Survey and inspection crews, and schools that train their pilots, need an airframe for a six-rotor drone. They buy it as a kit without motors, and add their own rotor units, battery, flight controller and payload. They run the aircraft themselves and pay for repairs, so a bad landing must not write off the whole frame.

The drone travels in a van. One person must make it small for transport, make it ready to fly and change its battery, all without tools. A battery that is only partly removed must not fall out. Power and control wires to the rotors stay connected and protected throughout. The frame also supplies 5 V to the controller and 12 V to the payload. It works outdoors, in rain and dust, and lands on rough ground. It is a mid-priced product: cost matters, but not above reliability.

| Item | Target or limit |
|---|---|
| Yearly volume | 2,000 |
| Span over the arm ends, at their centres | 1,200 mm |
| Packed, without rotor units | within 650 × 650 × 750 mm |
| Mass of the kit | at most 3.4 kg |
| Rotor units | 0.6 kg each; clamp over a 30 mm round end, 50 mm clear |
| Payload | 6 kg, hung underneath, with 140 mm of height |
| Battery | 4.5 kg; 132 wide × 77 high, or 124 × 91 mm |
| Flight controller | 90 × 60 × 30 mm, 0.2 kg, under cover |
| Supply | 44.4 V; 50 A lasting, 150 A for 2 s |
| Load at each arm end | 60 N, up or down |
| Battery and payload | 3 g sideways |
| Hard landing | 10 g at 18 kg |
| Standing on a slope | 15° in any direction |
| Protection | IP65 |

# The design

## What the loads ask

At 18 kg each rotor lifts 18 × 9.81 / 6 = 29.4 N in hover. The 60 N case is twice that, and also covers a 0.6 kg rotor unit at 10 g (59 N), but not the arm with it: the 62 g tube alone adds about 3 N at the end, for which the root must still be worked out. With the hinge 459 mm inside the arm's end, measured level, it puts 60 × 0.459 = 27.5 N m into each joint.

A 10 g landing gives 18 × 98.1 / 4 = 441 N on each of four legs. Battery and payload, 10.5 kg, push sideways with about 315 N at 3 g.

## Getting 1,200 mm into 650 mm

| Choice | Taken | Alternative, and why it loses |
|---|---|---|
| Stowing the arms | fold 90° down | Swung 90° sideways, a tip lies √(141² + 466²) = 487 mm from the centre: 970 mm across. Loose arms pack smaller, but their wires must be unplugged each time |
| Centre | one moulded shell | Two carbon plates still need a separate sealed box |
| Arm tubes | carbon, 30 × 1 mm | Aluminium of the same size adds 0.27 kg, nine tenths of what the specified 3.10 kg leaves in hand |
| Legs | braced in pairs | Unbraced, 441 N × 184 mm = 81 N m enters a socket 34 mm deep, a couple of 2,400 N in plastic |
| Battery | latched sliding tray | Straps alone catch nothing once they are undone |

The arms rise 8°, so folded they lean out by 8°. Their ends then lie within 238 mm of the centre and 120 mm above the floor. The landing gear sets the packed width, 588 mm.

## A joint that folds by hand and breaks first

Each joint has three moulded pieces: a root in the body, a socket in the tube, and a lock sleeve. The sleeve is a union nut with a 39 × 3 mm trapezoidal thread. It draws the socket's flange against the root, and comes off in four turns, 12 mm. A quick lever would save time, but the nut closes all round the joint's face and keeps rain out of its outer end with one O-ring.

The root is a tapered block, drawn up into a slot in the body by one M3 screw. The slot's walls take the moment, not the screw. The root is the deliberate weak link. Aircraft parts should bear 1.5 times their load, and conditioned nylon bears about 110 MPa. With a 28.4 mm bore the threaded stub would see an estimated 73 to 78 MPa under 60 N, and 110 / 78 gives only 1.4. A 27 mm bore raises the slotted section's modulus by 10%: 66 to 71 MPa, and 110 / 71 = 1.5. This is still to be tested. The lead's plug, 8.2 mm high, keeps a way of 12 mm above the tongue.

The tube sees 60 N × 386 mm = 23 N m where the spigot ends. Its section modulus is 639 mm³, so the stress is 36 MPa.

Unlocked, a rotor unit must not drop. The hinge pin's end screw, over three spring washers in series, squeezes the root's fork onto the socket's tongue: 770 N × 2 faces × 5 mm × 0.35 = 2.7 N m. Over 90° that absorbs 4.2 J. The rotor unit gives 0.6 × 9.81 × 0.54 m = 3.2 J, and the arm a little more. Near level, though, the rotor unit pulls with 0.6 × 9.81 × 0.459 = 2.7 N m and the arm adds to it, so it sinks slowly; to hold it, the brake must grip harder.

## Carrying six moments across one shell

Pairs of ribs run from each arm housing to the one opposite. They are 37.5 mm high under the power board and rise to 52 mm near the walls. The housings open downward, so the seats draw with the main mould. The sealed wall lies behind them, and a broken root is changed from outside it.

## Legs, skids and the space between

The belly is 566 mm above the floor. Below the tray's screw heads, 145 mm remains above the braces.

The braces sit 284 mm up. From skid to brace a leg spreads 96 mm, so it bends with 441 × 0.096 = 42 N m. At 16 mm outside and 13 mm inside (227 mm³) that is 187 MPa. A skid, 20 × 1 mm, overhangs its tee by 127 mm to the foot's middle: 56 N m over 270 mm³ is 207 MPa. Roll-wrapped carbon should bear 500 MPa.

Each leg socket also forms a hanger for the battery rails, which saves four joints.

## A battery that is caught on its way out

Two acetal runners hook into T-slotted rails. Each rail has a sprung steel pin with a knob. The left notch is 6 mm longer, so one hand frees the right pin, draws the tray slightly, then frees the left. At 110 mm the right pin catches again, with 70 mm of runner still in the rail. Straps hold the pack to the tray; the payload screws into the runners from below.

## Wires and sealing

Each arm has one 8 mm sheathed lead through grommet, root and tube. It has 50 mm of slack; a fold takes 35. At 150 A an arm carries 25 A through 30 A connectors. The battery socket is rated 60 A lasting, 150 A peak. Two converter modules on the power board make 5 V and 12 V; they bear 75 V, and a full battery gives 50.4 V. A foam gasket, grommets, O-rings and sealant close the shell, and a membrane vent evens its pressure.

## Materials and processes at 2,000 kits

| Pieces | Material | Process and its demand |
|---|---|---|
| Body, roots, sockets, sleeves, mounts, tees, knob housings | PA6-GF30 | injection moulding; draft, even walls; cross holes mostly drilled later |
| Canopy; status window | PC-ABS; PC | injection moulding |
| Grommets, skid plugs | TPE | injection moulding; beads strip from the cavity |
| Arm tubes, legs, braces, skids | carbon fibre | bought, cut to length |
| Rails | aluminium 6063-T6 | extruded, sawn, drilled, milled at the mouth |
| Tray, nose plate | aluminium 6061-T6 | laser cut, flat |
| Runners; avionics plate | acetal; phenolic laminate | routed from sheet |
| Hinge pins | stainless steel 420 | cold headed, tapped, hardened |
| Lock pins; knobs | stainless steel 303; aluminium 6061-T6 | turned |
| Lock springs | stainless steel 304 | coiled from wire |
| Gasket, foam plugs | foam | die cut |
| Foam feet | foam | cut from extruded tube |
| Power and lamp boards | FR4 | etched, soldered |

Screws, inserts, O-rings, connectors, converters, standoffs, dampers and the high pack's strips are bought.

## Building and repairing it

Inserts, window, socket and power board go into the body first; then mounts, rails, tray and latches; then legs, braces and skids. Roots and arms follow, then the leads, avionics plate, gasket and canopy.

To change a root, take off the canopy, unplug the lead and draw it out through the wall; remove arm and top screw, and the root drops out. Tube and socket are bonded, so they are replaced together. Legs and skids are only clamped.

## Against the brief

| Target | Verdict |
|---|---|
| Span 1,200 mm | met: 2 × (141 + 466 cos 8° − 17 sin 8°) = 1,200 mm |
| Packed size | met: 588 × 500 × 677 mm, within 650 × 650 × 750 |
| Mass | not shown: 3.10 kg is specified, for 3.4; pieces, leads and glue must be summed, and a kit weighed |
| Rotor fit | met: plain 30 mm ends, clear for 466 − 62 = 404 mm, for 50 |
| Payload height | met: 437 − 292 = 145 mm, for 140 |
| Battery sizes | to be tested: both fit the 133 mm between the runners. Beside them the straps need 2 mm and their play up to 1 mm. With the tray 112 mm below the belly, the wide pack would pass the hangers by only about 1 mm and the high one by 1.8 mm; at 127 mm the hangers stand farther apart and leave 4.5 and 5.2 mm. Two self-adhesive rubber strips, 4 mm thick, come in the box: stuck low on the high pack's sides, they make it 124 + 8 = 132 mm wide and keep it in the middle. Sliding both packs out with their straps on is to be tested |
| Controller | met: 66 mm between strap slots for its 60, about 37 mm of height for its 30 |
| Current | to be tested; the connectors are rated for it |
| 5 V and 12 V | to be tested, with the heat in the closed shell: a 2 A converter for each sits on the power board |
| 60 N on an arm | to be tested; the stubs, estimated to bear 1.5 times that, must still break before the housings do |
| 3 g sideways | to be tested; hangers estimated at 39 MPa if they reached down 112 mm, and at 39 × 127 / 112 = 44 MPa with their 127 mm |
| 10 g landing | to be tested; with all four feet down, legs and skids hold by the sums above. One foot alone, the plastic joints, and the tray under 10.5 × 98.1 = 1,030 N must still be worked out |
| 15° slope | met: even with the centre of mass at the crown, atan(250 / 677) = 20° |
| IP65 | to be tested; the payload's lead leaves its port open, and battery and motor sockets have no seals: a cable seal and sealed plugs must be added |
| No tools; battery caught; leads stay plugged in | met: sleeves and knobs work by hand; the tray is caught at 110 mm until the right knob is pulled again, and must then be held, as it leaves the rails at 180; a fold takes 35 of 50 mm of slack |
| Mid price | not costed; parts, moulds and labour must be priced before release |

These weak spots stay open, and the buyer has yet to be asked about them:

- A push of about 59 N on a folded arm's tip is estimated to bring the stop lug to its limit. Nobody may lean on a folded arm until the lug is made stronger.
- Under 60 N on every arm the housings turn by about 1°.
- The hinge brake must be set again once the nylon has settled. Until then a rotor unit could drop, so this must be done before delivery. The three spring washers follow the nylon three times as far as a single one would; whether that is enough is to be tested on settled joints.
- Six sleeves need 24 turns in all.
- The battery comes out only with the two rear arms raised; folded, they stand in the tray's way.
- The motors' supply has no fuse; the battery must bring its own protection.

design.py (build123d, millimetres) builds the pieces and their assembly, and ends with product, the parts list, where each made piece names the folder of its shop programs. Its other words: bodies: what moves as one, the first standing still; joins: how the copies of a body hold; joints: a tree, each at 0 in the pose drawn; after: joints that move first; holds_by: the pair that keeps a setting, or hand, or load; stops: copies that meet at the end of a range; springs: their two ends; cables: drawn only; order: each copy with the way it comes from, and how far; show: about six seconds of the product at work; comes_out: pulls right out; carries: the load of its use; yearly: how many are made in a year; spec: the ratings, loads, sizes and flows of such a product; tools: tool points with their payload. Part 1 of 3:

FILE: design.py
"""Six-arm folding multirotor frame, 1200 mm over the tube ends, sold without motors."""

from functools import cache
from math import ceil, cos, pi, radians, sin, tan

from build123d import *


# ---- Mouldings and screws
DRAFT, FINE_DRAFT = 1, 0.6
M3_CLEAR, M4_CLEAR, LEAD_IN = 3.4, 4.5, 0.5
INSERT_D, INSERT_L, INSERT_DEPTH, BOSS_D = 4, 5, 7, 8  # M3 heat-set insert

# ---- Body; heights count from its belly
BELLY = 566
WALL, KNEE_Z, RIM_Z, CHINE = 3, 29, 54, 12
NOSE_Y, NOSE_HALF, TAIL_Y, TAIL_HALF = 148, 33, 147, 31
SIDE_X, SIDE_HALF = 101, 36
FACET_R, FRONT_FACET, REAR_FACET = 132, (-23, 37), (23, -31)
GRILLE_SLOTS, GRILLE_PITCH, GRILLE_W, GRILLE_DEPTH, GRILLE_TOP = 10, 5, 2.8, 1.3, 4
NOSE_PLATE, NOSE_PLATE_CORNER, NOSE_PLATE_T, NOSE_PLATE_Z = (27, 13), 1.5, 1, 37.5
NOSE_PORT = (20, 7)  # for a pilot's camera
WINDOW_Z, WINDOW_H, WINDOW_TOP, WINDOW_FOOT, WINDOW_PROUD, WINDOW_LAP = 42.5, 22, 29, 19, 4, 2
WINDOW_POST_X, WINDOW_POST_Z, WINDOW_POST_D = 6.5, 3.5, 4.6
INLET, INLET_Z, INLET_Y, INLET_L = (25, 12), 12.5, 141, 24  # XT150-class battery socket
INLET_CONTACT, INLET_PITCH, INLET_EAR_X, INLET_EAR_Y, INLET_EAR_T = 6, 12, 17, 124, 2.5
TAIL_PANEL, TAIL_PANEL_Z, TAIL_PANEL_DEPTH = (34, 48), (4, 25), 0.8  # the recess round the socket: widths and heights of its foot and top
WELL_X, WELL_Y, WELL_H, WELL_D, WELL_WALL, WELL_SEAT, WELL_HOLE = 26, 100, 72, 14.4, 2, 1.5, 3.9
WELL_RING, WELL_GROOVE = (4, 1), (6.6, 0.8)  # O-ring round each canopy screw, squeezed by a fifth
RIB_OFF, RIB_T, RIB_LOW, RIB_HIGH, FLOOR_BOSS_H, POST_H = 27, 2.8, 37.5, 52, 10, 40
PORT_D, PORT_X, PORT_Y, VENT_D, VENT_Y = 14, 11, -120, 4, -92  # cable ports ahead of ribs, board and battery
BUSH_D, BUSH_Z, BUSH_GRIP, BUSH_LIP = 18, 39.5, 0.3, 1.5  # the hole passes an XT60 plug
LEAD_D, BATTERY_LEAD_D = 8, 6  # an arm's sheathed lead; 8 AWG silicone wire

# ---- Arm housings, about the +X arm
ARMS = 6
HOOD_R, HOOD_BACK, HOOD_HALF, HOOD_TAPER = 150, 88, 27.5, 4.5
HOOD_FOOT, HOOD_RISE, HOOD_TOP, HOOD_FALL, HOOD_FLAT, HOOD_FLAT_TAPER = 7, 6, 65, 11, 19, 8
HOOD_SIDE, HOOD_FRONT, HOOD_EDGE, HOOD_LEDGE, HOOD_GAP, HOOD_REAR = 4.4, 3.4, 2.2, 1.5, 0.4, 2.8
HOOD_BRIDGE_Z, HOOD_STEP, HOOD_STEP_R = RIM_Z - WALL, 1.5, (FACET_R - 1, FACET_R + 2.2)
TOP_SEAT_Z, TOP_SEAT_D, PIN_WINDOW = 65.4, 6.4, 8.5
SEAT_BACK, SEAT_RIB_IN = 135, 19.5  # the tapered slot that takes a root
SEAT_RIB, SEAT_FIN = (4, 10), (20, 2)  # behind a root: ribs on a long housing's sides, fins on the wall behind a short one

# ---- Canopy
SEAM_GAP, CANOPY_WALL = 2, 2.2
SEAM_Z = RIM_Z + SEAM_GAP
CROWN_Z, BAND_STEP, ROOF_R_ALONG, ROOF_R_ACROSS = 111, 8.5, 345, 220
BAND_HALF, BAND_FLANK, BAND_R, BAND_Y = 49, 45, 270, -8
BROW_Z, BROW_SETBACK, BROW_BOW, BROW_R, SKIRT_LEAN = 80, 7, 3.5, 2, 2
GASKET_T, GASKET_W, GASKET_INSET = 3, 3.2, 0.2  # self-adhesive closed-cell EPDM foam, squeezed by a third

# ---- Folding joint; lengths count along the arm from the hinge
RISE, HINGE_R, HINGE_Z, HINGE_DROP, FOLD = 8, 141, 15, 17, 90
PIN_BORE, PIN_PLAY, TONGUE_BORE, PIN_HEAD_D, PIN_HEAD_H, PIN_L, PIN_TAP, PIN_SOCKET = 5, 0.05, 5.15, 8, 3.4, 45.4, 9, (3, 2.2)
PIN_D = PIN_BORE - PIN_PLAY
PIN_WASHER_T, PIN_SPRING_T, PIN_SPRINGS = 0.5, 0.7, 3  # spring washers in series, facing each other by turns
ROOT_PLAY, ROOT_GRIP, ROOT_HALF, ROOT_FOOT, ROOT_TOP, ROOT_INSERT_DEPTH = 0.2, 0.04, 23.1, 10, 62, 6
ROOT_RELIEF, ROOT_LAND_Z, ROOT_PAD_HALF, ROOT_PAD_Z = 0.2, 28, 13, 58  # the block's front bears with a land at its foot and a pad over the stub
ROOT_BORE, ROOT_POCKET, SHANK_D = 27, (19.4, 26.5, -10.5), 36.2
BUTT, THREAD_D, THREAD_PITCH, THREAD_START, LOCK_TURNS = 25, 39, 3, 15, 4  # trapezoidal thread
THREAD_DEPTH, THREAD_CHAMFER, THREAD_TIP, THREAD_ANGLE, THREAD_PLAY, THREAD_DRAWN = 1.25, 1.4, 1.2, 30, 0.4, 0.06
NUT_D, NUT_CORE = THREAD_D + THREAD_PLAY, THREAD_D + THREAD_PLAY - 2 * THREAD_DEPTH
RELIEF_D = NUT_D + 0.1
TONGUE_HALF, KNUCKLE_R, BRAKE_T, BRAKE_BORE, FORK_SLIT = 7.8, 6, 0.3, 8, 1.6  # a friction ring on each side of the tongue
HEEL, HEEL_L, HEEL_PAD, LUG_T, LUG_CHEEK, LUG_PAST = 6.5, 13.5, 4, 6, 4.4, 4  # the folded stop, where the tongue's heel meets a lug under the root that reaches down past it
NECK_LOW, NECK_HIGH, NECK_FLANGE, NECK_WEB, NECK_FAN = 16.3, 1, 4, 4, 1.6  # the tongue's I-section, down from the axis; its fan swings clear of the stub
SLOT_HALF = TONGUE_HALF + BRAKE_T
KEY_W, KEY_L, KEY_TAPER, KEY_Z = 8, 3.5, 10, (14, 17.7)  # clocks the locked arm
FLANGE_D, FLANGE_END, FUNNEL_D, SOCKET_BORE, SOCKET_FLOOR, SHELF_END = 36.5, 30, 27, 21.5, 3.8, 46
SPIGOT_L, GLUE_LINE, GLUE_KEYS, GLUE_KEY, TUBE_PIN, TUBE_PIN_X = 50, 0.1, (49, 60, 71), (4, 0.5), (3, 10), 39
SLEEVE_START, SLEEVE_END, SLEEVE_D, SLEEVE_BARREL_D, COLLAR_D = 15.5, 62, 46, 43.4, 39
SLEEVE_BAND, SLEEVE_WAIST, SLEEVE_NECK, SLEEVE_LIP, SLEEVE_RIBS, SLEEVE_RIB_W, SLEEVE_RIB_FLANK = 18.5, 36, 50, 2, 6, 2.6, 38
SLEEVE_BORE, SLEEVE_FLUTE = (32, 30.6), (3.6, 15)  # the bore at its shoulder and at its lip; a flute cores out each rib
ARM_D, ARM_WALL, ARM_END = 30, 1, 466
ORING_CORD, ORING_X, ORING_GROOVE = 2.5, 56.5, (34.2, 3.3)  # greased, and squeezed by a sixth
FOAM_PLUG_AT, FOAM_PLUG_T, FOAM_PLUG_D, FOAM_PLUG_HOLE = 424, 12, 29.3, (15, 7.6, 1.5)

# ---- Landing gear
TRACK, SKID_L, SKID_D, LEG_D, LEG_WALL, TUBE_WALL = 548, 500, 20, 16, 1.5, 1
FOOT_D, FOOT_L, FOOT_BORE = 40, 100, 19
SPLAY, LEG_Y, BRACE_Z = 20, 55, 284
SKID_Z = FOOT_D / 2
PLUG_FLANGE, PLUG_L, PLUG_HOLLOW, PLUG_GRIP, PLUG_BARB = 1.5, 12, 12, 0.4, 0.3
TEE_WALL, BRANCH_WALL, TEE_L, TEE_REACH, TEE_SEAT, TEE_SCREW, TEE_BLEND = 2.2, 1.8, 36, 39, 9.5, 5, 3
EAR_HALF, EAR_OFF, EAR_BACK, EAR_BLEND, SLIT = 7, 12.5, 4.5, 5.5, 1.4
PINCH_FLANGE, INSERT_FLANGE, PINCH_SEAT_D = (6.9, 0.7), (5.6, 0.6), 7.4
LEG_TOP, MOUNT_MOUTH, MOUNT_SLIT, MOUNT_VENT = 9, 43, 24, 12  # along the leg, down from the belly
MOUNT_SCREW_X, MOUNT_SCREW_Y, MOUNT_FLANGE = (56, 74), 14.5, 4
HANGER_HALF, HANGER_WALL, HANGER_FOOT, HANGER_RIB, HANGER_CELLS, HANGER_PITCH = 9, 3, 5.2, 1.8, 7, 14

# ---- Battery tray
# The bay takes two 6-cell packs on edge: 132 wide and 77 high (16 Ah), or 124 wide and 91 high (22 Ah).
# Two self-adhesive rubber strips, 4 thick, come loose in the box for the high pack's sides; they are neither drawn nor listed below.
RAIL_X, RAIL_Z, RAIL, RAIL_L = 73, 447.5, 10, 220
GROOVE_MOUTH, GROOVE_H, GROOVE_DEPTH, GROOVE_LIP, FLARE_H, FLARE_L = 3.4, 7, 5, 1.4, 8.6, 12  # a T-slot, flared where the tray enters
TRAY_W, TRAY_L, TRAY_T, TRAY_CORNER, TRAY_TRAVEL, TRAY_CATCH = 172, 144, 2, 4, 200, 110
RUNNER_H, RUNNER_IN, RUNNER_TAIL_IN, RUNNER_HALF, RUNNER_PLAY, RUNNER_LIFT = 8, 66.6, 70, 70, 0.4, 0.4
RUNNER_OUT, RUNNER_FOOT, HOOK_IN = RAIL_X + GROOVE_DEPTH - RUNNER_PLAY, RAIL_X - RUNNER_PLAY, RAIL_X + GROOVE_LIP + RUNNER_PLAY
RUNNER_NECK = GROOVE_MOUTH - RUNNER_LIFT
RUNNER_HOOK = RUNNER_NECK + (GROOVE_H - GROOVE_MOUTH) / 2
RUNNER_SCREW_X, RUNNER_SCREW_Y, PAYLOAD_Y = (RUNNER_IN + RUNNER_FOOT) / 2, (-60, 0, 60), (-51, 51)  # M3
STRAP_Y, STRAP_SLOT, STRAP_ROOM = (-32, 32), (23, 3), 2  # for the two 20 mm straps that come with a pack
STOP_PIN_D, RAMP_L, RAMP_W, HOOK_BACK, TAIL_BLOCK, TAIL_GAP = 3, 7, 2.4, 9, 3.5, 0.8
NOTCH_PLAY, NOTCH_LAG, NOTCH_CLEAR, NOTCH_R = 1, 6, 0.8, 1.6
KNOB_Y, KNOB_D, KNOB_L, KNOB_EDGE, KNOB_TRAVEL = 92, 16, 8, 1, 5
HOUSING_D, HOUSING_L, HOUSING_END, HOUSING_FLANGE, HOUSING_SCREW, HOUSING_LIP = 12, 17, 1.6, 3.2, 11.5, 2.5
HUB_D, HUB_L, HUB_PLAY, KNOB_GAP, KNOB_TAP = 8, 4, 0.5, 0.3, 8
LOCK_D, LOCK_BITE, LOCK_POINT, LOCK_COLLAR_D, LOCK_COLLAR_T, LOCK_THREAD, LOCK_RELIEF, LOCK_SOCKET = 4, 2.6, 0.6, 7.6, 1.2, 7, (2.3, 2), (1.5, 2)
SPRING_D, SPRING_WIRE, SPRING_COILS, SPRING_FREE = 6.2, 0.6, 5, 13.2
SPRING_L = HOUSING_L - HUB_L - HOUSING_END - LOCK_COLLAR_T
LOCK_TIP = RAIL_X + RAIL - RUNNER_OUT + LOCK_BITE
LOCK_STEM = HOUSING_L + KNOB_GAP - HUB_L

# ---- Electrics
BOARD_T, BOARD_HOLE, BOARD_X, BOARD_Y, BOARD_FACET = 1.6, 3.2, 55, 70, 71
XT60, XT60_SOCKET_L, XT60_PLUG_L, XT60_PITCH = (15.5, 8.2), 18, 14, 7.2
XT60_PINS, XT60_SIGNAL, XT60_HOLE = 16.4, 12.75, 2.7  # pins count back from the mouth
FEED_Y, FEED_PITCH, FEED_HOLE = 62, 14, 4.5  # where the battery leads are soldered in
PLUG_OVERHANG, PLUG_NOSE, PLUG_FIT = 1, 7, 0.04
LAMP_SOCKET, LAMP_SOCKET_AT = (6, 4.5, 6), (-20, 40)  # JST PH, two poles
SIGNAL_SOCKET_Y, SIGNAL_PLUG, SIGNAL_PLUG_Y = -60, (21.8, 6.8, 4.5), -32  # JST PH, ten poles
PAYLOAD_SOCKET_AT, PAYLOAD_SOCKET_H, PAYLOAD_PLUG, PAYLOAD_PLUG_Y = (31, -15), 9, (10.2, 12, 5.2), -104  # JST XH on the board, XT30 at the ports
LAMP_BOARD, LAMP_HOLE, LAMP_LEAD_X, LAMP_LEAD_Z = (30, 20), 2.5, 2, -6.5
CONVERTER, CONVERTER_Y = (25.4, 25.4, 10), 15  # 1-inch modules for 5 V and 12 V, amid the arm outlets
SLACK_START, SLACK_PITCH, SLACK_R, SLACK_TURNS = 108, 94, 9.5, 3
STANDOFF_H, STANDOFF_AF, DAMPER_D, DAMPER_H = 15, 5.5, 8, 8
DECK, DECK_T, DECK_CORNER, DECK_SLOT, DECK_SLOT_X, DECK_SLOT_Y = (104, 110), 2, 12, (20, 4), 35, (-38, 0, 38)

ALIGN_UP = (Align.CENTER, Align.CENTER, Align.MIN)
ARM_ANGLES = [360 / ARMS * k for k in range(ARMS)]
CORNERS = [(1, -1), (1, 1), (-1, 1), (-1, -1)]
ARM_FRAME = Location((HINGE_R, 0, HINGE_Z), (0, -RISE, 0)) * Pos(0, 0, HINGE_DROP)  # X along the tube's axis


def slope(degrees):
    return tan(radians(degrees))


def leg_x(z):
    """Where a right leg's axis passes the height z."""
    return TRACK / 2 - (z - SKID_Z) * slope(SPLAY)


LEG_L = (BELLY - SKID_Z) / cos(radians(SPLAY)) - LEG_TOP - SKID_D / 2 - TEE_SEAT
SKID_TUBE_L = SKID_L - 2 * PLUG_FLANGE
BRACE_L = 2 * (leg_x(BRACE_Z) - LEG_D / 2 - TEE_SEAT)
NOSE_FACE = Plane((0, -NOSE_Y, RIM_Z), (1, 0, 0), (0, -1, -slope(DRAFT))).shift_origin((0, -NOSE_Y + (RIM_Z - NOSE_PLATE_Z) * slope(DRAFT), NOSE_PLATE_Z))
TAIL_FACE = Plane((0, TAIL_Y - (RIM_Z - WINDOW_Z) * slope(DRAFT), WINDOW_Z), (-1, 0, 0), (0, 1, -slope(DRAFT)))
SEAT_FACES = [Plane((SEAT_BACK, 0, HOOD_BRIDGE_Z), z_dir=(-1, 0, slope(FINE_DRAFT))),
              Plane((HOOD_R - HOOD_FRONT, 0, ROOT_TOP), z_dir=(1, 0, slope(FINE_DRAFT)))]  # behind and before a root, looking away from it
MOUNT_LEG = Plane((leg_x(BELLY) - RAIL_X, 0, 0), (0, 1, 0), (slope(SPLAY), 0, -1))  # Z runs down the leg


# ---------------------------------------------------------------- sketches and features that several pieces share
def polygon(points, plane=Plane.XY, inset=0):
    with BuildSketch(plane) as sketch:
        Polygon(*points, align=None)
        if inset:
            offset(amount=-inset, kind=Kind.INTERSECTION)
    return sketch.sketch


def both_sides(half):
    """A closed outline from its half at +X."""
    return [*half, *[(-x, y) for x, y in reversed(half)]]


def faceted(*sections):
    """A ruled loft through polygons, with true planes wherever its sides are flat."""
    with BuildPart() as part:
        loft(sections, ruled=True)
    return Solid(Shell([Face(Wire.make_polygon([edge @ 0 for edge in face.outer_wire().order_edges()])) if face.is_planar else face for face in part.faces()]))


def peg(d, height, draft=DRAFT, mode=Mode.ADD):
    """A drafted boss or core pin of diameter d at its foot, standing at the current locations."""
    Cone(d / 2, d / 2 - height * slope(draft), height, align=ALIGN_UP, mode=mode)


def bore(d, depth):
    """A straight hole from the current locations along their +Z."""
    Cylinder(d / 2, depth, align=ALIGN_UP, mode=Mode.SUBTRACT)


def lead_in(d, mode=Mode.SUBTRACT):
    """The chamfer of a bore whose mouth looks along +Z of the current locations."""
    Cone(d / 2, d / 2 + LEAD_IN, LEAD_IN, align=(Align.CENTER, Align.CENTER, Align.MAX), mode=mode)


def insert_seat(depth):
    """A tall boss's core hole: straight where the insert sits, drafted beyond."""
    bore(INSERT_D, INSERT_L + 0.5)
    peg(INSERT_D - 0.2, depth, FINE_DRAFT, Mode.SUBTRACT)


def turned(profile, axis=Axis.Z):
    """A solid of revolution from (radius, length) corners."""
    with BuildPart() as part:
        revolve(polygon(profile if axis == Axis.Z else [(s, r) for r, s in profile], Plane.XZ), axis)
    return part.part


def tube(d, wall, length):
    with BuildPart() as part:
        with BuildSketch():
            Circle(d / 2)
            Circle(d / 2 - wall, mode=Mode.SUBTRACT)
        extrude(amount=length)
    return part.part


def ring(bore_d, outer_d, start, end):
    return turned([(bore_d / 2, start), (outer_d / 2, start), (outer_d / 2, end), (bore_d / 2, end)])


def facet_point(across, end, radius=FACET_R):
    """A point on the face that looks along a right front (end -1) or rear (end 1) arm."""
    turn = radians(360 / ARMS)
    return radius * cos(turn) + across * sin(turn), end * (radius * sin(turn) - across * cos(turn))


PLAN = both_sides([(NOSE_HALF, -NOSE_Y), *[facet_point(t, -1) for t in FRONT_FACET], (SIDE_X, -SIDE_HALF),
                   (SIDE_X, SIDE_HALF), *[facet_point(t, 1) for t in REAR_FACET], (TAIL_HALF, TAIL_Y)])


def plan(z, inset=0):
    """The body's outline at a height, drawn in from its rim."""
    return polygon(PLAN, Plane.XY.offset(z), inset)


def window_outline(plane, inset=0):
    with BuildSketch(plane) as sketch:
        add(polygon(both_sides([(WINDOW_FOOT / 2, -WINDOW_H / 2), (WINDOW_TOP / 2, WINDOW_H / 2)]), inset=inset))
        fillet(sketch.vertices(), max(3 - inset, 0.6))
    return sketch.sketch


# ---------------------------------------------------------------- body
@cache
def tub(inset=0):
    """The body without its housings; with an inset, what lies that far inside its skin."""
    knee = inset + (RIM_Z - KNEE_Z) * slope(DRAFT)
    floor = inset + CHINE - (CHINE - knee + inset) * inset / KNEE_Z
    return faceted(plan(inset, floor), plan(KNEE_Z, knee), plan(RIM_Z, inset))


def hood_sizes(r):
    """Half width, underside, top and half the top's flat of a housing at a radius."""
    back = HOOD_R - r
    return (HOOD_HALF + back * slope(HOOD_TAPER), HOOD_FOOT - back * slope(HOOD_RISE),
            HOOD_TOP + back * slope(HOOD_FALL), HOOD_FLAT + back * slope(HOOD_FLAT_TAPER))


def hood_section(r, inset=0):
    half, foot, top, flat = hood_sizes(r)
    knee = half - (RIM_Z - KNEE_Z) * slope(DRAFT)
    corners = [(knee - (KNEE_Z - foot) * slope(2 * DRAFT) - inset, foot), (knee - inset, KNEE_Z), (half - inset, RIM_Z),
               (half - inset - HOOD_LEDGE - 0.5, RIM_Z + HOOD_LEDGE), (flat - inset / 2, top - inset)]
    return polygon(both_sides(corners), Plane.YZ.offset(r))


@cache
def hood_room():
    """The room for an arm root, open downward, with the mouth that its stub passes."""
    def section(r):
        half, _, top, flat = hood_sizes(r)
        corners = [(half - HOOD_SIDE + RIM_Z * slope(FINE_DRAFT), -1), (half - HOOD_SIDE, RIM_Z - 1), (flat - 1.5, top - WALL)]
        return polygon(both_sides(corners), Plane.YZ.offset(r))

    front, mouth = HOOD_R - HOOD_FRONT, SHANK_D / 2 + 0.7
    mouth_z = (ARM_FRAME * Pos(SLEEVE_START - 3.5, 0, 0)).position.Z - 0.2
    with BuildPart() as part:
        add(faceted(section(HOOD_BACK - 1), section(HOOD_R)))
        split(bisect_by=SEAT_FACES[1], keep=Keep.BOTTOM)
        with BuildSketch(Plane.YZ.offset(front - 1)):
            with BuildLine():
                flare = mouth + mouth_z * slope(DRAFT)
                Polyline((mouth, mouth_z), (flare, -1), (-flare, -1), (-mouth, mouth_z))
                ThreePointArc((-mouth, mouth_z), (0, mouth_z + mouth), (mouth, mouth_z))
            make_face()
        extrude(amount=HOOD_FRONT + 2)
    return part.part


def hood_step():
    """The raised band round the root of a front or rear housing."""
    back, front = HOOD_STEP_R
    with BuildPart() as part:
        add(faceted(hood_section(back - 1, -HOOD_STEP), hood_section(front + 1, -HOOD_STEP)))
        for way in (1, -1):
            split(bisect_by=Plane((front, 0, RIM_Z), z_dir=(1, 0, way * slope(FINE_DRAFT))), keep=Keep.BOTTOM)
            split(bisect_by=Plane((back, 0, RIM_Z), z_dir=(-1, 0, way * slope(FINE_DRAFT))), keep=Keep.BOTTOM)
    return part.part


@cache
def hood(stepped):
    """One arm housing, before the body trims its back."""
    with BuildPart() as part:
        add(faceted(hood_section(HOOD_BACK), hood_section(HOOD_R - HOOD_EDGE), hood_section(HOOD_R + 1, HOOD_EDGE + 1)))
        if stepped:
            add(hood_step())
        for way in (1, -1):
            split(bisect_by=Plane((HOOD_R, 0, RIM_Z), z_dir=(1, 0, way * slope(FINE_DRAFT))), keep=Keep.BOTTOM)
    return part.part


@cache
def hood_rooms():
    """All six rooms, less the bridges, ribs and pads that their roots bear on."""
    high = hood_sizes(HOOD_BACK)[2] + 1
    lean = (high - HOOD_BRIDGE_Z) * slope(FINE_DRAFT)
    rear = HOOD_GAP + HOOD_REAR
    with BuildPart() as walls:
        add(faceted(plan(HOOD_BRIDGE_Z, -rear), plan(high, -rear - lean)))
        with BuildSketch(Plane.XY.offset(HOOD_BRIDGE_Z)):
            with GridLocations(2 * SEAT_BACK, 0, 2, 1):
                Rectangle(2 * HOOD_REAR, 2 * SIDE_HALF)
        extrude(amount=high - HOOD_BRIDGE_Z, taper=-FINE_DRAFT)
        with BuildSketch(Plane.XY.offset(-2)):
            for angle in ARM_ANGLES:
                length, width = SEAT_FIN if angle % 180 else SEAT_RIB
                with Locations(Rot(0, 0, angle) * Pos(SEAT_BACK, 0)), GridLocations(0, 2 * SEAT_RIB_IN + width, 1, 2):
                    Rectangle(2 * length, width)
        extrude(amount=high + 2, taper=-FINE_DRAFT)
        for angle in ARM_ANGLES:
            split(bisect_by=Plane(Rot(0, 0, angle) * SEAT_FACES[0].location), keep=Keep.TOP)
    with BuildPart() as part:
        with PolarLocations(0, ARMS):
            add(hood_room())
        add(walls.part, mode=Mode.SUBTRACT)
        with Locations((0, 0, ROOT_TOP)), PolarLocations(HINGE_R, ARMS):
            peg(BOSS_D, 2 * WALL, -10, Mode.SUBTRACT)
    return part.part


MOUNT_SCREWS = [(sx * x, sy * LEG_Y + dy * MOUNT_SCREW_Y) for sx, sy in CORNERS for x in MOUNT_SCREW_X for dy in (-1, 1)]
WELLS = [(sx * WELL_X, sy * WELL_Y) for sx, sy in CORNERS]
POSTS = [(sx * RIB_OFF / slope(180 / ARMS), sy * RIB_OFF) for sx, sy in CORNERS]  # where two ribs cross
INLET_EARS = [(side * INLET_EAR_X, INLET_EAR_Y) for side in (1, -1)]
PORTS = [(side * PORT_X, PORT_Y) for side in (1, -1)]
INLET_EAR_Z = INLET_Z - INLET_EAR_T / 2


def wall_r(angle):
    """Radius of the body's inner wall where an arm's wires pass it."""
    return (FACET_R if angle % 180 else SIDE_X) - WALL - (RIM_Z - BUSH_Z) * slope(DRAFT)


BUSH_FACES = [Rot(0, 0, a) * Plane((wall_r(a), 0, BUSH_Z), (0, 1, 0), (1, 0, -slope(DRAFT))).location for a in ARM_ANGLES]


@cache
def well_cores():
    """The wells through which the canopy's screws are reached from below."""
    with BuildPart() as part:
        with Locations(*WELLS):
            peg(WELL_D - 2 * WELL_WALL, WELL_H - WELL_SEAT - WALL)
    return part.part


@cache
def side_openings():
    """What the side cores take out: nose port, status window, battery socket and the recess round it."""
    with BuildPart() as nose:
        with BuildSketch(NOSE_FACE.offset(-NOSE_PLATE_T)):
            RectangleRounded(NOSE_PLATE[0] + 0.4, NOSE_PLATE[1] + 0.4, NOSE_PLATE_CORNER + 0.2)
        extrude(amount=2 * NOSE_PLATE_T)
        with BuildSketch(NOSE_FACE):
            RectangleRounded(*NOSE_PORT, 2)
        extrude(amount=-WALL - 1)
    with BuildPart() as window:
        extrude(window_outline(TAIL_FACE.offset(1), WINDOW_LAP), -WALL - 2)
    with BuildPart() as inlet:
        with BuildSketch(Plane.XZ.offset(-INLET_Y + 10)):
            with Locations((0, INLET_Z)):
                RectangleRounded(INLET[0] + 0.2, INLET[1] + 0.2, 1.6)
        extrude(amount=-14, taper=-FINE_DRAFT)
    with BuildPart() as panel:
        extrude(polygon(both_sides([(w / 2, z) for w, z in zip(TAIL_PANEL, TAIL_PANEL_Z)]), Plane.XZ.offset(-TAIL_Y - 2)), 2 * CHINE)
        add(tub(TAIL_PANEL_DEPTH), mode=Mode.SUBTRACT)
    return nose.part, window.part, inlet.part + panel.part


@cache
def ribs():
    """Two ribs run from each housing's side walls to the housing opposite, low under the power board; they carry the arms' moments"""
    top, far = RIB_T / 2 - RIB_HIGH * slope(FINE_DRAFT), 2 * FACET_R
    with BuildPart() as part:
        for angle in ARM_ANGLES[:ARMS // 2]:
            edge, wall = (BOARD_FACET if angle else BOARD_X) + 2, wall_r(angle)
            with BuildPart(mode=Mode.PRIVATE) as pair:
                for off in (RIB_OFF, -RIB_OFF):
                    extrude(polygon([(off + x, z) for x, z in both_sides([(RIB_T / 2, 0), (top, RIB_HIGH)])], Plane.YZ), far, both=True)
                profile = both_sides([(far, 0), (far, RIB_HIGH), (wall - 8, RIB_HIGH), (edge, RIB_LOW)])
                extrude(polygon(profile, Plane.XZ), far, both=True, mode=Mode.INTERSECT)
            add(pair.part, rotation=(0, 0, angle))
        add(tub(WALL - 1), mode=Mode.INTERSECT)
    return part.part


@cache
def body_moulding():
    high = hood_sizes(HOOD_BACK)[2] + 1
    with BuildPart() as part:
        for angle in ARM_ANGLES:
            add(hood(angle % 180 > 0), rotation=(0, 0, angle))
        add(hood_rooms(), mode=Mode.SUBTRACT)
        add(faceted(plan(RIM_Z, -HOOD_GAP), plan(high, -HOOD_GAP - (high - RIM_Z) * slope(FINE_DRAFT))), mode=Mode.SUBTRACT)
        add(tub())
        add(tub(WALL), mode=Mode.SUBTRACT)
        # seats for the roots' top screws
        with Locations((0, 0, TOP_SEAT_Z)), PolarLocations(HINGE_R, ARMS):
            peg(TOP_SEAT_D, WALL, -3, Mode.SUBTRACT)
        with Locations((0, 0, ROOT_TOP)), PolarLocations(HINGE_R, ARMS):
            bore(M3_CLEAR, 2 * WALL)
        # grille under the nose
        knee_y = -NOSE_Y + (RIM_Z - KNEE_Z) * slope(DRAFT)
        chine = Vector(0, -NOSE_Y + CHINE - knee_y, -KNEE_Z).normalized()
        with BuildSketch(Plane(Vector(0, knee_y, KNEE_Z) + chine * GRILLE_TOP, (1, 0, 0), chine)):
            with GridLocations(GRILLE_PITCH, 0, GRILLE_SLOTS, 1):
                Polygon(*both_sides([(GRILLE_W / 2 - 0.4, -GRILLE_DEPTH), (GRILLE_W / 2 + 0.4, GRILLE_DEPTH)]), align=None)
        extrude(amount=KNEE_Z + WALL, mode=Mode.SUBTRACT)
        add(ribs())
        # bosses
        with Locations((0, 0, 1)):
            with Locations(*MOUNT_SCREWS):
                peg(BOSS_D + 0.4, FLOOR_BOSS_H - 1)
            with Locations(*POSTS):
                peg(BOSS_D + 0.8, POST_H - 1)
            with Locations(*INLET_EARS):
                peg(BOSS_D - 1, INLET_EAR_Z - 1)
            with Locations(*WELLS):
                peg(WELL_D, WELL_H - 1)
        add(well_cores(), mode=Mode.SUBTRACT)
        with Locations(*MOUNT_SCREWS):
            bore(INSERT_D, INSERT_DEPTH)
        with Locations(*[Location((x, y, POST_H), (180, 0, 0)) for x, y in POSTS]):
            insert_seat(POST_H - WALL)
        with Locations(*[(x, y, WALL - 1) for x, y in INLET_EARS]):
            bore(2.3, INLET_Z)
        with Locations(*[(x, y, WELL_H - WELL_SEAT) for x, y in WELLS]):
            peg(BOSS_D + 0.9, WELL_SEAT, -5, Mode.SUBTRACT)
        with Locations(*[(x, y, WELL_H - WELL_SEAT - WELL_GROOVE[1]) for x, y in WELLS]):
            bore(*WELL_GROOVE)
        with Locations(*WELLS):
            bore(WELL_HOLE, WELL_H)
        with Locations(*PORTS):
            bore(PORT_D, WALL)
        with Locations((0, VENT_Y)):
            bore(VENT_D, WALL)
        for opening in side_openings():
            add(opening, mode=Mode.SUBTRACT)
    return part.part


def make_body():
    with BuildPart() as part:
        add(body_moulding())
        with Locations(*BUSH_FACES):
            Cylinder(BUSH_D / 2, 2 * WALL + 2, mode=Mode.SUBTRACT)
        with Locations((0, 0, HINGE_Z)), PolarLocations(HINGE_R, ARMS):
            Cylinder(PIN_WINDOW / 2, 2 * HOOD_HALF + 4, rotation=(90, 0, 0), mode=Mode.SUBTRACT)
    return part.part


def roof(top, half_width):
    """The doubly curved roof with its crown at top, as a solid that reaches below the seam."""
    radius = ROOF_R_ACROSS - (CROWN_Z - top)
    edge = top - radius + (radius ** 2 - half_width ** 2) ** 0.5
    axis = Axis((0, 0, CROWN_Z - ROOF_R_ALONG), (1, 0, 0))
    with BuildSketch(Plane.XZ) as section:
        with BuildLine():
            ThreePointArc((-half_width, edge), (0, top), (half_width, edge))
            Polyline((half_width, edge), (half_width, 0), (-half_width, 0), (-half_width, edge))
        make_face()
    with BuildPart() as part:
        revolve(section.sketch.rotate(axis, -35), axis, 70)
    return part.part


@cache
def canopy_form(inset=0):
    """The canopy as a solid; with an inset, what lies that far inside its skin."""
    def skirt(z):
        lean, part = (z - SEAM_Z) * slope(SKIRT_LEAN), (z - SEAM_Z) / (BROW_Z - SEAM_Z)
        half = [(NOSE_HALF + 2 * part, -NOSE_Y + BROW_SETBACK * part), *[facet_point(t - (t > 0) * lean, -1, FACET_R - lean) for t in FRONT_FACET],
                (SIDE_X - lean, -SIDE_HALF), (SIDE_X - lean, SIDE_HALF), *[facet_point(t, 1, FACET_R - lean) for t in REAR_FACET],
                (TAIL_HALF, TAIL_Y - BROW_SETBACK * part)]
        ring = [(v.X, v.Y) for v in polygon(both_sides(half), inset=inset).vertices()]
        right = sorted([p for p in ring if p[0] > 0], key=lambda p: p[1])
        with BuildSketch(Plane.XY.offset(z)) as sketch:
            with BuildLine():
                for side in (1, -1):
                    Polyline([(side * x, y) for x, y in right])
                for x, y in (right[0], right[-1]):
                    ThreePointArc((x, y), (0, y + (0.3 + BROW_BOW * part) * y / abs(y)), (-x, y))
            make_face()
        return sketch.sketch

    flank = slope(BAND_FLANK)
    half = BAND_HALF - inset / cos(radians(BAND_FLANK)) - (BAND_STEP / 2) * flank
    with BuildPart() as band:
        # the flanks are cones about a higher axis than the roof's, so the band narrows toward both ends
        level = CROWN_Z - BAND_STEP / 2
        axis = Axis((0, BAND_Y, level - BAND_R), (1, 0, 0))
        flanks = polygon(both_sides([(half + 30 * flank, level - 30), (half - 30 * flank, level + 30)]), Plane.XZ.offset(-BAND_Y))
        revolve(flanks.rotate(axis, -45), axis, 90)
        add(roof(CROWN_Z - inset, SIDE_X), mode=Mode.INTERSECT)
    with BuildPart() as part:
        add(roof(CROWN_Z - BAND_STEP - inset, SIDE_X + 5))
        add(band.part)
        loft([skirt(SEAM_Z), skirt(CROWN_Z + 1)], ruled=True, mode=Mode.INTERSECT)
    return part.part


def make_canopy():
    foot = WELL_H - WELL_SEAT
    with BuildPart() as posts:
        with Locations(*[(x, y, foot) for x, y in WELLS]):
            peg(BOSS_D, CROWN_Z - foot, -FINE_DRAFT)
            insert_seat(CROWN_Z - foot)
        add(canopy_form(0.75 * CANOPY_WALL), mode=Mode.INTERSECT)
    with BuildPart() as part:
        add(canopy_form())
        skirt = [edge for face in part.faces() if abs(face.normal_at().Z) < 0.4 for edge in face.edges()]
        fillet([edge for face in part.faces() if face.normal_at().Z > 0.4 for edge in face.edges() if edge in skirt], BROW_R)
        add(canopy_form(CANOPY_WALL), mode=Mode.SUBTRACT)
        add(posts.part)
    return part.part


def make_gasket():
    with BuildPart() as part:
        extrude(plan(0, GASKET_INSET), GASKET_T)
        extrude(plan(0, GASKET_INSET + GASKET_W), GASKET_T, mode=Mode.SUBTRACT)
    return part.part


def make_nose_plate():
    with BuildPart() as part:
        with BuildSketch():
            RectangleRounded(*NOSE_PLATE, NOSE_PLATE_CORNER)
        extrude(amount=NOSE_PLATE_T)
    return part.part


WINDOW_POSTS = [(side * WINDOW_POST_X, WINDOW_POST_Z) for side in (1, -1)]


def make_window():
    """A hollow lens on the tail's skin (z = 0), with two posts through the wall for the lamp board."""
    with BuildPart() as part:
        loft([window_outline(Plane.XY), window_outline(Plane.XY.offset(WINDOW_PROUD), 1)], ruled=True)
        loft([window_outline(Plane.XY, WINDOW_LAP), window_outline(Plane.XY.offset(WINDOW_PROUD - 1.6), WINDOW_LAP + 0.5)], ruled=True, mode=Mode.SUBTRACT)
        with Locations(*[(x, y, -WALL) for x, y in WINDOW_POSTS]):
            peg(WINDOW_POST_D, WALL + WINDOW_PROUD - 1, -DRAFT)
            bore(1.7, WALL + WINDOW_PROUD - 1.3)
    return part.part


# ---------------------------------------------------------------- folding joint, X along the arm
def in_arm(plane):
    """A plane of the body, in the arm's coordinates."""
    return Plane(ARM_FRAME.inverse() * plane.location)


def key(length, z):
    """The tapered key on a socket's flange between two heights; longer and higher, the notch that it seats in."""
    corners = [(BUTT, KEY_W / 2), (BUTT - length, KEY_W / 2 - length * slope(KEY_TAPER))]
    with BuildPart() as part:
        extrude(polygon([*corners, *[(x, -y) for x, y in reversed(corners)]], Plane.XY.offset(z[0])), z[1] - z[0], dir=(0, 0, 1))
    return part.part


@cache
def root_hollows():
    """The root's pocket with its wire bore; the slot in which the tongue swings, with the slit that lets the fork close on it; the key's notch."""
    (side, top, low), cheek = ROOT_POCKET, SLOT_HALF - ROOT_GRIP
    with BuildPart() as pocket:
        corners = [(side, low), (side, top - 7), (side - 5, top), (BOSS_D / 2, top), (BOSS_D / 2, top - 6)]
        extrude(polygon(both_sides(corners), Plane.YZ.offset(-HEEL)), 18, taper=2)
        split(bisect_by=in_arm(SEAT_FACES[1].offset(-WALL - 1)), keep=Keep.BOTTOM)
        with Locations(Plane.YZ.offset(-HEEL)):
            peg(ROOT_BORE + 0.6, BUTT + HEEL, FINE_DRAFT)
    with BuildPart() as slot:
        corners = [(-HEEL - LUG_T, FORK_SLIT / 2), (-HEEL, FORK_SLIT / 2 + 0.1), (-HEEL, cheek), (BUTT, cheek + (BUTT + HEEL) * slope(FINE_DRAFT))]
        extrude(polygon([*corners, *[(x, -y) for x, y in reversed(corners)]], Plane.XY.offset(low + 0.5)), low + 4 - LUG_FOOT, dir=(0, 0, -1))
    return pocket.part, slot.part, key(KEY_L + 0.5, (KEY_Z[0] - 2, THREAD_D / 2 + 1))


def thread_grooves(floor_r, depth, start):
    """The turns of a right-hand groove that starts under the axis; a negative depth opens it inward."""
    lip = THREAD_TIP / 2 + abs(depth) * slope(THREAD_ANGLE / 2)
    section = polygon([(floor_r, -THREAD_TIP / 2), (floor_r + depth, -lip), (floor_r + depth, lip), (floor_r, THREAD_TIP / 2)], Plane.XZ)
    with BuildPart(mode=Mode.PRIVATE) as turn:
        sweep(section, Helix(THREAD_PITCH, THREAD_PITCH, floor_r), is_frenet=True)
    return [Plane((start + k * THREAD_PITCH, 0, 0), (0, 0, -1), (1, 0, 0)) * turn.part for k in range(ceil((BUTT + 1 - start) / THREAD_PITCH))]


ROOT_INSERT = ARM_FRAME.inverse() * Pos(HINGE_R, 0, ROOT_TOP)
ROOT_SIDES = [Location((0, side * ROOT_HALF, -HINGE_DROP), (-side * 90, 0, 0)) for side in (1, -1)]  # Z outward
LUG_FOOT = -HINGE_DROP - HEEL_L - LUG_PAST


def root_block():
    """The replaceable weak link: a tapered block that its screw draws tight into the housing's slot, whose walls take the arm's moment,
    and a slotted stub with the sleeve's thread. The block has the slot's own size, and its front is set back at the housing's stiff corners,
    so that the front wall springs over a thick one."""
    def section(r):
        half = hood_sizes(r)[0] - HOOD_SIDE - ROOT_PLAY
        foot = ROOT_FOOT - (HOOD_R - r) * slope(RISE + DRAFT)
        return polygon(both_sides([(half, foot), (half, RIM_Z - 1.5), (half - 6, ROOT_TOP)]), in_arm(Plane.YZ.offset(r)))

    def lug(x, draw, foot):
        return polygon(both_sides([(SLOT_HALF + LUG_CHEEK - draw, foot), (SLOT_HALF + LUG_CHEEK - draw, ROOT_POCKET[2] - 1.6 - draw)]), Plane.YZ.offset(x))

    r, shank, draw = THREAD_D / 2, SHANK_D / 2, LUG_T * slope(DRAFT)
    with BuildPart() as relief:
        corners = [(ROOT_PAD_HALF, ROOT_PAD_Z), (ROOT_PAD_HALF, ROOT_LAND_Z), (HOOD_HALF, ROOT_LAND_Z), (HOOD_HALF, HOOD_TOP)]
        extrude(polygon(both_sides(corners), in_arm(Plane.YZ.offset(HOOD_R))), HOOD_R - HINGE_R, both=True)
        split(bisect_by=in_arm(SEAT_FACES[1].offset(-ROOT_RELIEF)), keep=Keep.TOP)
    with BuildPart() as part:
        add(faceted(section(SEAT_BACK - 1), section(HOOD_R - 2)))
        for face in SEAT_FACES:
            split(bisect_by=in_arm(face), keep=Keep.BOTTOM)
        add(relief.part, mode=Mode.SUBTRACT)
        add(turned([(0, 1), (shank, 1), (shank, THREAD_START - 0.5), (r, THREAD_START + 0.9), (r, BUTT - THREAD_CHAMFER), (r - THREAD_CHAMFER, BUTT), (0, BUTT)], Axis.X))
        add(faceted(lug(-HEEL - LUG_T, draw, LUG_FOOT + draw), lug(-HEEL, 0, LUG_FOOT), lug(0, draw, LUG_FOOT + 2), lug(5, 2 * draw, -HINGE_DROP - HEEL)))
        for hollow in root_hollows():
            add(hollow, mode=Mode.SUBTRACT)
        for groove in thread_grooves(THREAD_D / 2 - THREAD_DEPTH, THREAD_DEPTH + 0.6, THREAD_START - THREAD_PITCH):
            add(groove, mode=Mode.SUBTRACT)
        with Locations(*ROOT_SIDES):  # seats for the pin's head and washer
            bore(PIN_WINDOW + 0.3, WALL)
    return part.part


def make_root():
    with BuildPart() as part:
        add(root_block())
        with Locations((0, 0, -HINGE_DROP)):
            Cylinder(PIN_BORE / 2, 2 * ROOT_HALF, rotation=(90, 0, 0), mode=Mode.SUBTRACT)
        with Locations(*ROOT_SIDES):
            Cone(PIN_BORE / 2, PIN_BORE / 2 + 0.3, 0.3, align=(Align.CENTER, Align.CENTER, Align.MAX), mode=Mode.SUBTRACT)
        with Locations(ROOT_INSERT * Rot(180, 0, 0)):
            bore(INSERT_D, ROOT_INSERT_DEPTH)
    return part.part


SPIGOT_R, SPIGOT_END = ARM_D / 2 - ARM_WALL - GLUE_LINE, FLANGE_END + SPIGOT_L
TUBE_PIN_AT = Pos(TUBE_PIN_X, 0, -ARM_D / 2)


def socket_moulding():
    """The tube is bonded over the spigot and pinned, the sleeve draws the flange onto the root, and the tongue reaches back to the hinge pin."""
    r, bore_r, (groove, depth) = FLANGE_D / 2, SOCKET_BORE / 2, GLUE_KEY
    top, heel, low, high = KNUCKLE_R - HINGE_DROP, -HINGE_DROP - HEEL, NECK_FLANGE - NECK_LOW, -NECK_HIGH - NECK_FLANGE
    grooves = [p for x in GLUE_KEYS for p in ((SPIGOT_R, x - groove / 2), (SPIGOT_R - depth, x - groove / 2 + depth), (SPIGOT_R - depth, x + groove / 2 - depth), (SPIGOT_R, x + groove / 2))]
    with BuildPart() as part:
        add(turned([(FUNNEL_D / 2, BUTT), (r, BUTT), (r, FLANGE_END), (SPIGOT_R, FLANGE_END), *grooves, (SPIGOT_R, SPIGOT_END - 2), (SPIGOT_R - 0.7, SPIGOT_END),
                    (bore_r + SPIGOT_L * slope(FINE_DRAFT), SPIGOT_END), (bore_r, BUTT + SOCKET_FLOOR)], Axis.X))
        with BuildSketch(Plane.XZ) as tongue:
            with Locations((0, -HINGE_DROP)):
                Circle(KNUCKLE_R)
            Polygon((0, 0.1 - HINGE_DROP - KNUCKLE_R), (HEEL_L - HEEL_PAD, heel), (HEEL_L, heel), (SLEEVE_START - 0.7, -NECK_LOW), (BUTT, -NECK_LOW), (BUTT, -NECK_HIGH),
                    (HEEL_L - 3, -NECK_HIGH), (-3.5, top - 1.3), align=None)
            fillet(tongue.vertices().sort_by_distance((SLEEVE_START, -NECK_LOW))[0], 2)
        extrude(amount=TONGUE_HALF, both=True)
        panel = [(KNUCKLE_R + 0.5, heel + NECK_FLANGE), (HEEL_L - 3, heel + NECK_FLANGE), (HEEL_L, low), (BUTT, low), (BUTT, high), (HEEL_L - 2, high), (KNUCKLE_R / 2, top - 0.3),
                 (KNUCKLE_R, top - 3.3), (KNUCKLE_R + 0.5, -HINGE_DROP)]
        for side in (1, -1):
            extrude(polygon(panel, Plane.XZ.offset(side * TONGUE_HALF)), TONGUE_HALF - NECK_WEB / 2, dir=(0, side, 0), taper=DRAFT, mode=Mode.SUBTRACT)
        with Locations((0, 0, -HINGE_DROP)), Locations(Plane.XZ):
            for side in (1, -1):
                add(ring(BRAKE_BORE, 2 * KNUCKLE_R, side * TONGUE_HALF, side * SLOT_HALF))
            Cylinder(TONGUE_BORE / 2, 2 * TONGUE_HALF, mode=Mode.SUBTRACT)
        # the upper flange fans out to the floor and runs on as a shelf across the spigot; the lead passes above it
        fan = [(BUTT - 2 * NECK_FAN, TONGUE_HALF), (BUTT, TONGUE_HALF + NECK_FAN)]
        extrude(polygon([*fan, *[(x, -y) for x, y in reversed(fan)]], Plane.XY.offset(high)), NECK_FLANGE, dir=(0, 0, 1))
        with BuildSketch(Plane.YZ.offset(BUTT)):
            Circle(FUNNEL_D / 2 + 1)
            split(bisect_by=Plane.XZ.offset(NECK_HIGH))
        extrude(amount=SOCKET_FLOOR)
        shelf = [(BUTT + 1, high + 0.1), (SHELF_END, high + 0.4), (SHELF_END, -NECK_HIGH - 0.4), (BUTT + 1, -NECK_HIGH - 0.1)]
        extrude(polygon(shelf, Plane.XZ), SPIGOT_R - 1.5, both=True)
        add(key(KEY_L, KEY_Z))
    return part.part


def make_socket():
    with BuildPart() as part:
        add(socket_moulding())
        with Locations(TUBE_PIN_AT):
            bore(TUBE_PIN[0], TUBE_PIN[1] / 2)
    return part.part


def sleeve_moulding():
    r, barrel, collar, core = SLEEVE_D / 2, SLEEVE_BARREL_D / 2, COLLAR_D / 2, NUT_CORE / 2
    inside = [(SLEEVE_BORE[1] / 2, SLEEVE_END), (SLEEVE_BORE[0] / 2, FLANGE_END), (core - 0.1, FLANGE_END), (core + 0.1, SLEEVE_START)]
    with BuildPart() as ribs_:
        foot = SLEEVE_RIB_W / 2 + (r - collar + 2) * slope(SLEEVE_RIB_FLANK)
        with BuildSketch(Plane.YZ.offset(SLEEVE_BAND - 1)):
            with PolarLocations(0, SLEEVE_RIBS):
                Polygon((collar - 2, -foot), (r, -SLEEVE_RIB_W / 2), (r, SLEEVE_RIB_W / 2), (collar - 2, foot), align=None)
        extrude(amount=SLEEVE_NECK - SLEEVE_BAND + 1)
        add(turned([(barrel - 1, SLEEVE_BAND - 1), (r - 0.1, SLEEVE_BAND - 1), (r - 0.4, SLEEVE_WAIST + 4), (collar - 0.8, SLEEVE_NECK), (collar - 1.3, SLEEVE_NECK), (barrel - 1, SLEEVE_WAIST)], Axis.X),
            mode=Mode.INTERSECT)
    with BuildPart() as part:
        add(turned([(r - 1, SLEEVE_START), (r, SLEEVE_START + 1), (r, SLEEVE_BAND), (barrel, SLEEVE_BAND + 1), (barrel, SLEEVE_WAIST), (collar - 0.6, SLEEVE_NECK),
                    (collar, SLEEVE_NECK + 1), (collar, SLEEVE_END - SLEEVE_LIP), (collar - SLEEVE_LIP, SLEEVE_END), *inside], Axis.X))
        add(ribs_.part)
        with Locations(Plane.YZ.offset(FLANGE_END)), PolarLocations(SLEEVE_BORE[0] / 2, SLEEVE_RIBS):
            peg(*SLEEVE_FLUTE, 2 * DRAFT, Mode.SUBTRACT)
    return part.part


NUT_MOUTH = [(NUT_D / 2 + 0.4, SLEEVE_START), (NUT_CORE / 2, SLEEVE_START + 1.2)]


def make_sleeve():
    """A union nut: its thread takes the root's stub, and its shoulder draws the socket's flange against the stub's end."""
    groove_d, groove_w = ORING_GROOVE
    with BuildPart() as part:
        add(sleeve_moulding())
        add(turned([(0, SLEEVE_START), *NUT_MOUTH, (NUT_CORE / 2, BUTT), (RELIEF_D / 2, BUTT), (RELIEF_D / 2, FLANGE_END), (0, FLANGE_END)], Axis.X), mode=Mode.SUBTRACT)
        with Locations(Plane.YZ.offset(ORING_X - groove_w / 2)):
            bore(groove_d, groove_w)
        for groove in thread_grooves(NUT_D / 2, -THREAD_DEPTH - 0.6, THREAD_START - THREAD_PITCH / 2 + THREAD_DRAWN):
            add(groove, mode=Mode.SUBTRACT)
    return part.part

PIN_PROFILE = [(0, PIN_HEAD_H), (PIN_HEAD_D / 2 - 0.6, PIN_HEAD_H), (PIN_HEAD_D / 2, PIN_HEAD_H - 0.6), (PIN_HEAD_D / 2, 0), (PIN_D / 2, 0),
               (PIN_D / 2, 0.4 - PIN_L), (PIN_D / 2 - 0.4, -PIN_L), (0, -PIN_L)]


def hex_socket(across, depth, z):
    """A hexagon socket from the height z; a negative depth goes down."""
    with BuildSketch(Plane.XY.offset(z), mode=Mode.PRIVATE) as sketch:
        RegularPolygon(across / 2, 6, major_radius=False)
    extrude(sketch.sketch, depth, mode=Mode.SUBTRACT)


def make_hinge_pin():
    """Shorter than the root is wide, so that its screw and spring washers squeeze the fork onto the tongue:
    770 N (0.5 N m on the screw) brake the fold with 2.7 N m, which takes up most of the fall of an arm with its motor."""
    with BuildPart() as part:
        add(turned(PIN_PROFILE))
        hex_socket(PIN_SOCKET[0], -PIN_SOCKET[1], PIN_HEAD_H)
        with Locations((0, 0, -PIN_L)):  # M3
            bore(3, PIN_TAP)
            bore(2.5, PIN_TAP + 2)
    return part.part


def make_arm_tube():
    with BuildPart() as part:
        add(tube(ARM_D, ARM_WALL, ARM_END - FLANGE_END))
        with Locations(Location((0, 0, TUBE_PIN_X - FLANGE_END), (90, 0, 0))):  # drilled with the spigot
            bore(TUBE_PIN[0], ARM_D)
    return part.part


def make_foam_plug():
    with BuildPart() as part:
        with BuildSketch():
            Circle(FOAM_PLUG_D / 2)
            RectangleRounded(*FOAM_PLUG_HOLE, mode=Mode.SUBTRACT)
        extrude(amount=FOAM_PLUG_T)
    return part.part


# ---------------------------------------------------------------- landing gear
def pinch_holes():
    """Across a slit at y = 0; either side takes the insert, so one moulding serves left and right."""
    Cylinder(INSERT_D / 2, 4 * EAR_HALF, rotation=(90, 0, 0), mode=Mode.SUBTRACT)


def tee_screws(main_d):
    ear = TEE_REACH - EAR_BACK
    return [(ear, 0, EAR_OFF), (ear, 0, -EAR_OFF), (main_d / 2 + TEE_SCREW, 0, 0)]


@cache
def tee_hollow(main_d, lean):
    """What a tee's branch core forms: the tube's seat, two pockets beside the middle screw, and the slit."""
    seat = main_d / 2 + TEE_SEAT
    with BuildPart() as part:
        with Locations(Plane.YZ):
            Cylinder(LEG_D / 2, TEE_REACH, align=ALIGN_UP)
        with Locations(Plane.YZ.offset(TEE_REACH)):
            lead_in(LEG_D, Mode.ADD)
        with BuildSketch(Plane.YZ.offset(seat)):
            Rectangle(2 * LEG_D, BOSS_D)
        extrude(amount=-seat, taper=-DRAFT, mode=Mode.SUBTRACT)
        flare = TEE_L * slope(FINE_DRAFT)
        corners = both_sides([(SLIT / 2 + flare, -TEE_L), (SLIT / 2, 0), (SLIT / 2 + flare, TEE_L)])
        extrude(polygon(corners, Plane.YZ), TEE_REACH, both=True)
        split(bisect_by=Plane.YZ.rotated((0, lean, 0)))
    return part.part


@cache
def tee_mouths(main_d, lean):
    """The chamfers at both ends of a tee's main bore."""
    with BuildPart() as part:
        with Locations(Rot(0, lean, 0) * Pos(0, 0, TEE_L / 2)):
            lead_in(main_d, Mode.ADD)
    return part.part, part.part.rotate(Axis.Y, 180)


def tee(main_d, lean):
    """A slit tee: its branch lies along X, and its main bore leans from Z toward the branch."""
    with BuildPart() as part:
        with Locations(Rot(0, lean, 0)):
            Cylinder(main_d / 2 + TEE_WALL, TEE_L, rotation=(0, 0, 180))
        with Locations(Plane.YZ):
            Cylinder(LEG_D / 2 + BRANCH_WALL, TEE_REACH, align=ALIGN_UP)
        fillet(part.edges().filter_by(lambda edge: edge.geom_type == GeomType.BSPLINE), TEE_BLEND)
        with BuildSketch(Plane.XZ) as ears:
            with Locations((TEE_REACH - EAR_BACK, 0)):
                SlotCenterToCenter(2 * EAR_OFF, BOSS_D, rotation=90)
                Rectangle(BOSS_D / 2 + EAR_BLEND + 0.5, LEG_D - 3, align=(Align.MAX, Align.CENTER))
            fillet(ears.vertices().sort_by_distance((TEE_REACH - EAR_BACK, 0))[:2], EAR_BLEND)
        for way in (1, -1):
            extrude(ears.sketch, way * EAR_HALF, taper=DRAFT)
        Cylinder(main_d / 2, TEE_L, rotation=(0, lean, 0), mode=Mode.SUBTRACT)
        for hollow in (tee_hollow(main_d, lean), *tee_mouths(main_d, lean)):
            add(hollow, mode=Mode.SUBTRACT)
        with Locations(*tee_screws(main_d)):
            pinch_holes()
        with Locations(tee_screws(main_d)[2]):
            for way in (1, -1):
                with Locations(Location((0, way * EAR_HALF, 0), (-way * 90, 0, 0))):
                    peg(PINCH_SEAT_D, EAR_HALF, -DRAFT, Mode.SUBTRACT)
    return part.part


def make_brace_tee():
    return tee(LEG_D, SPLAY)


def make_skid_tee():
    return tee(SKID_D, 0)


RAIL_TOP = RAIL_Z + RAIL / 2 - BELLY
HANGER_BACK = [(RAIL + HANGER_FOOT + 1.3, -86), (7, -45), (7, -2)]
HANGER = [(-12, -2), (-8, -26), (-3, -44), (0, -68), (0, RAIL_TOP - RAIL), (RAIL + HANGER_FOOT, RAIL_TOP - RAIL), *HANGER_BACK]
MOUNT_EAR = MOUNT_LEG.location * Pos(0, EAR_OFF + 1, MOUNT_MOUTH - EAR_BACK - 1)
MOUNT_HOLES = [(x - RAIL_X, side * MOUNT_SCREW_Y) for x in MOUNT_SCREW_X for side in (-1, 1)]


@cache
def mount_hollows():
    """What a mount's side cores form: the leg's seat with its slit, and the ladder of cells above the rail's seat."""
    with BuildPart() as seat:
        with Locations(MOUNT_LEG.offset(LEG_TOP)):
            Cylinder(LEG_D / 2, MOUNT_MOUTH - LEG_TOP, align=ALIGN_UP)
        with Locations(MOUNT_LEG.offset(MOUNT_MOUTH)):
            lead_in(LEG_D, Mode.ADD)
        with Locations(MOUNT_LEG.offset(-5)):
            peg(MOUNT_VENT, LEG_TOP + 5, -DRAFT)
        with BuildSketch(MOUNT_LEG.offset(MOUNT_MOUTH)):
            Rectangle(SLIT + 0.4, LEG_D + EAR_OFF, align=(Align.CENTER, Align.MIN))
        extrude(amount=-MOUNT_SLIT, taper=FINE_DRAFT)
    with BuildPart() as cells:
        # the ribs stand square to the leg
        for k in range(HANGER_CELLS):
            floor, high = RAIL_TOP + 1.5 + k * HANGER_PITCH, HANGER_PITCH * cos(radians(SPLAY)) * (2 if k == HANGER_CELLS - 1 else 1)
            with BuildSketch(Plane((0, 0, floor), (0, 1, 0), MOUNT_LEG.y_dir).offset(-16)):
                Rectangle(2 * (HANGER_HALF - HANGER_WALL) + 0.4, high - HANGER_RIB + 0.4, align=(Align.CENTER, Align.MIN))
            extrude(amount=36, taper=FINE_DRAFT)
        ceiling = -MOUNT_FLANGE - 1
        back = [(-20, ceiling), (-20, RAIL_TOP), *[(x - HANGER_WALL, min(z, ceiling)) for x, z in [(RAIL + HANGER_FOOT, RAIL_TOP), *HANGER_BACK]]]
        extrude(polygon(back, Plane.XZ), HANGER_HALF, both=True, mode=Mode.INTERSECT)
        with Locations(MOUNT_LEG.offset(-5)):
            bore(LEG_D + 2 * TEE_WALL, MOUNT_MOUTH + 5)
    return seat.part, cells.part


def rail_seat():
    rebate = [(-1, RAIL_TOP), (RAIL, RAIL_TOP), (RAIL, RAIL_TOP - RAIL - 1), (-1, RAIL_TOP - RAIL - 1)]
    with BuildPart() as part:
        extrude(polygon(rebate, Plane.XZ), HANGER_HALF, both=True)
        relief = [(1, RAIL_TOP), (RAIL, RAIL_TOP), (RAIL, RAIL_TOP + (RAIL - 1) * slope(SPLAY - DRAFT))]
        extrude(polygon(relief, Plane.XZ), HANGER_HALF - HANGER_WALL, both=True)
    return part.part


def mount_moulding():
    """Leg socket and tray hanger in one; the origin lies on the belly, above the rail's inner face."""
    with BuildPart() as part:
        add(faceted(*[polygon(HANGER, Plane.XZ.offset(y), abs(y) * slope(FINE_DRAFT)) for y in (-HANGER_HALF, 0, HANGER_HALF)]))
        with Locations(MOUNT_LEG.offset(-5)):
            Cylinder(LEG_D / 2 + TEE_WALL, MOUNT_MOUTH + 5, align=ALIGN_UP)
        with BuildSketch(Plane.XZ) as ear:
            tip = MOUNT_EAR.position
            root = (MOUNT_EAR * Pos(0, -EAR_OFF, 0)).position
            SlotCenterPoint(((tip.X + root.X) / 2, (tip.Z + root.Z) / 2), (tip.X, tip.Z), BOSS_D)
        for way in (1, -1):
            extrude(ear.sketch, way * EAR_HALF, taper=DRAFT)
        with BuildPart():  # flange
            wide, (inner, outer) = MOUNT_SCREW_Y + 4.5, [x - RAIL_X for x in MOUNT_SCREW_X]
            edge = [(inner - 5, wide), (outer + 5, wide), (outer + 13, 7), (outer + 14, 0)]
            extrude(polygon([*edge, *[(x, -y) for x, y in reversed(edge[:-1])]]), -MOUNT_FLANGE - 1)
            for way in (1, -1):
                split(bisect_by=Plane((0, way * (MOUNT_SCREW_Y - 3), -MOUNT_FLANGE), z_dir=(0, -way * slope(FINE_DRAFT), 1)))
        split(bisect_by=Plane.XY, keep=Keep.BOTTOM)
        for hollow in mount_hollows():
            add(hollow, mode=Mode.SUBTRACT)
        add(rail_seat(), mode=Mode.SUBTRACT)
        with Locations(MOUNT_EAR.position):
            pinch_holes()
    return part.part


def make_mount():
    with BuildPart() as part:
        add(mount_moulding())
        with Locations(Plane.YZ.offset(RAIL)), Locations((0, RAIL_TOP - RAIL / 2)):
            bore(M4_CLEAR, RAIL)
        with Locations(*[(x, y, -MOUNT_FLANGE - 1) for x, y in MOUNT_HOLES]):
            bore(M3_CLEAR, MOUNT_FLANGE + 1)
    return part.part


def make_leg():
    return tube(LEG_D, LEG_WALL, LEG_L)
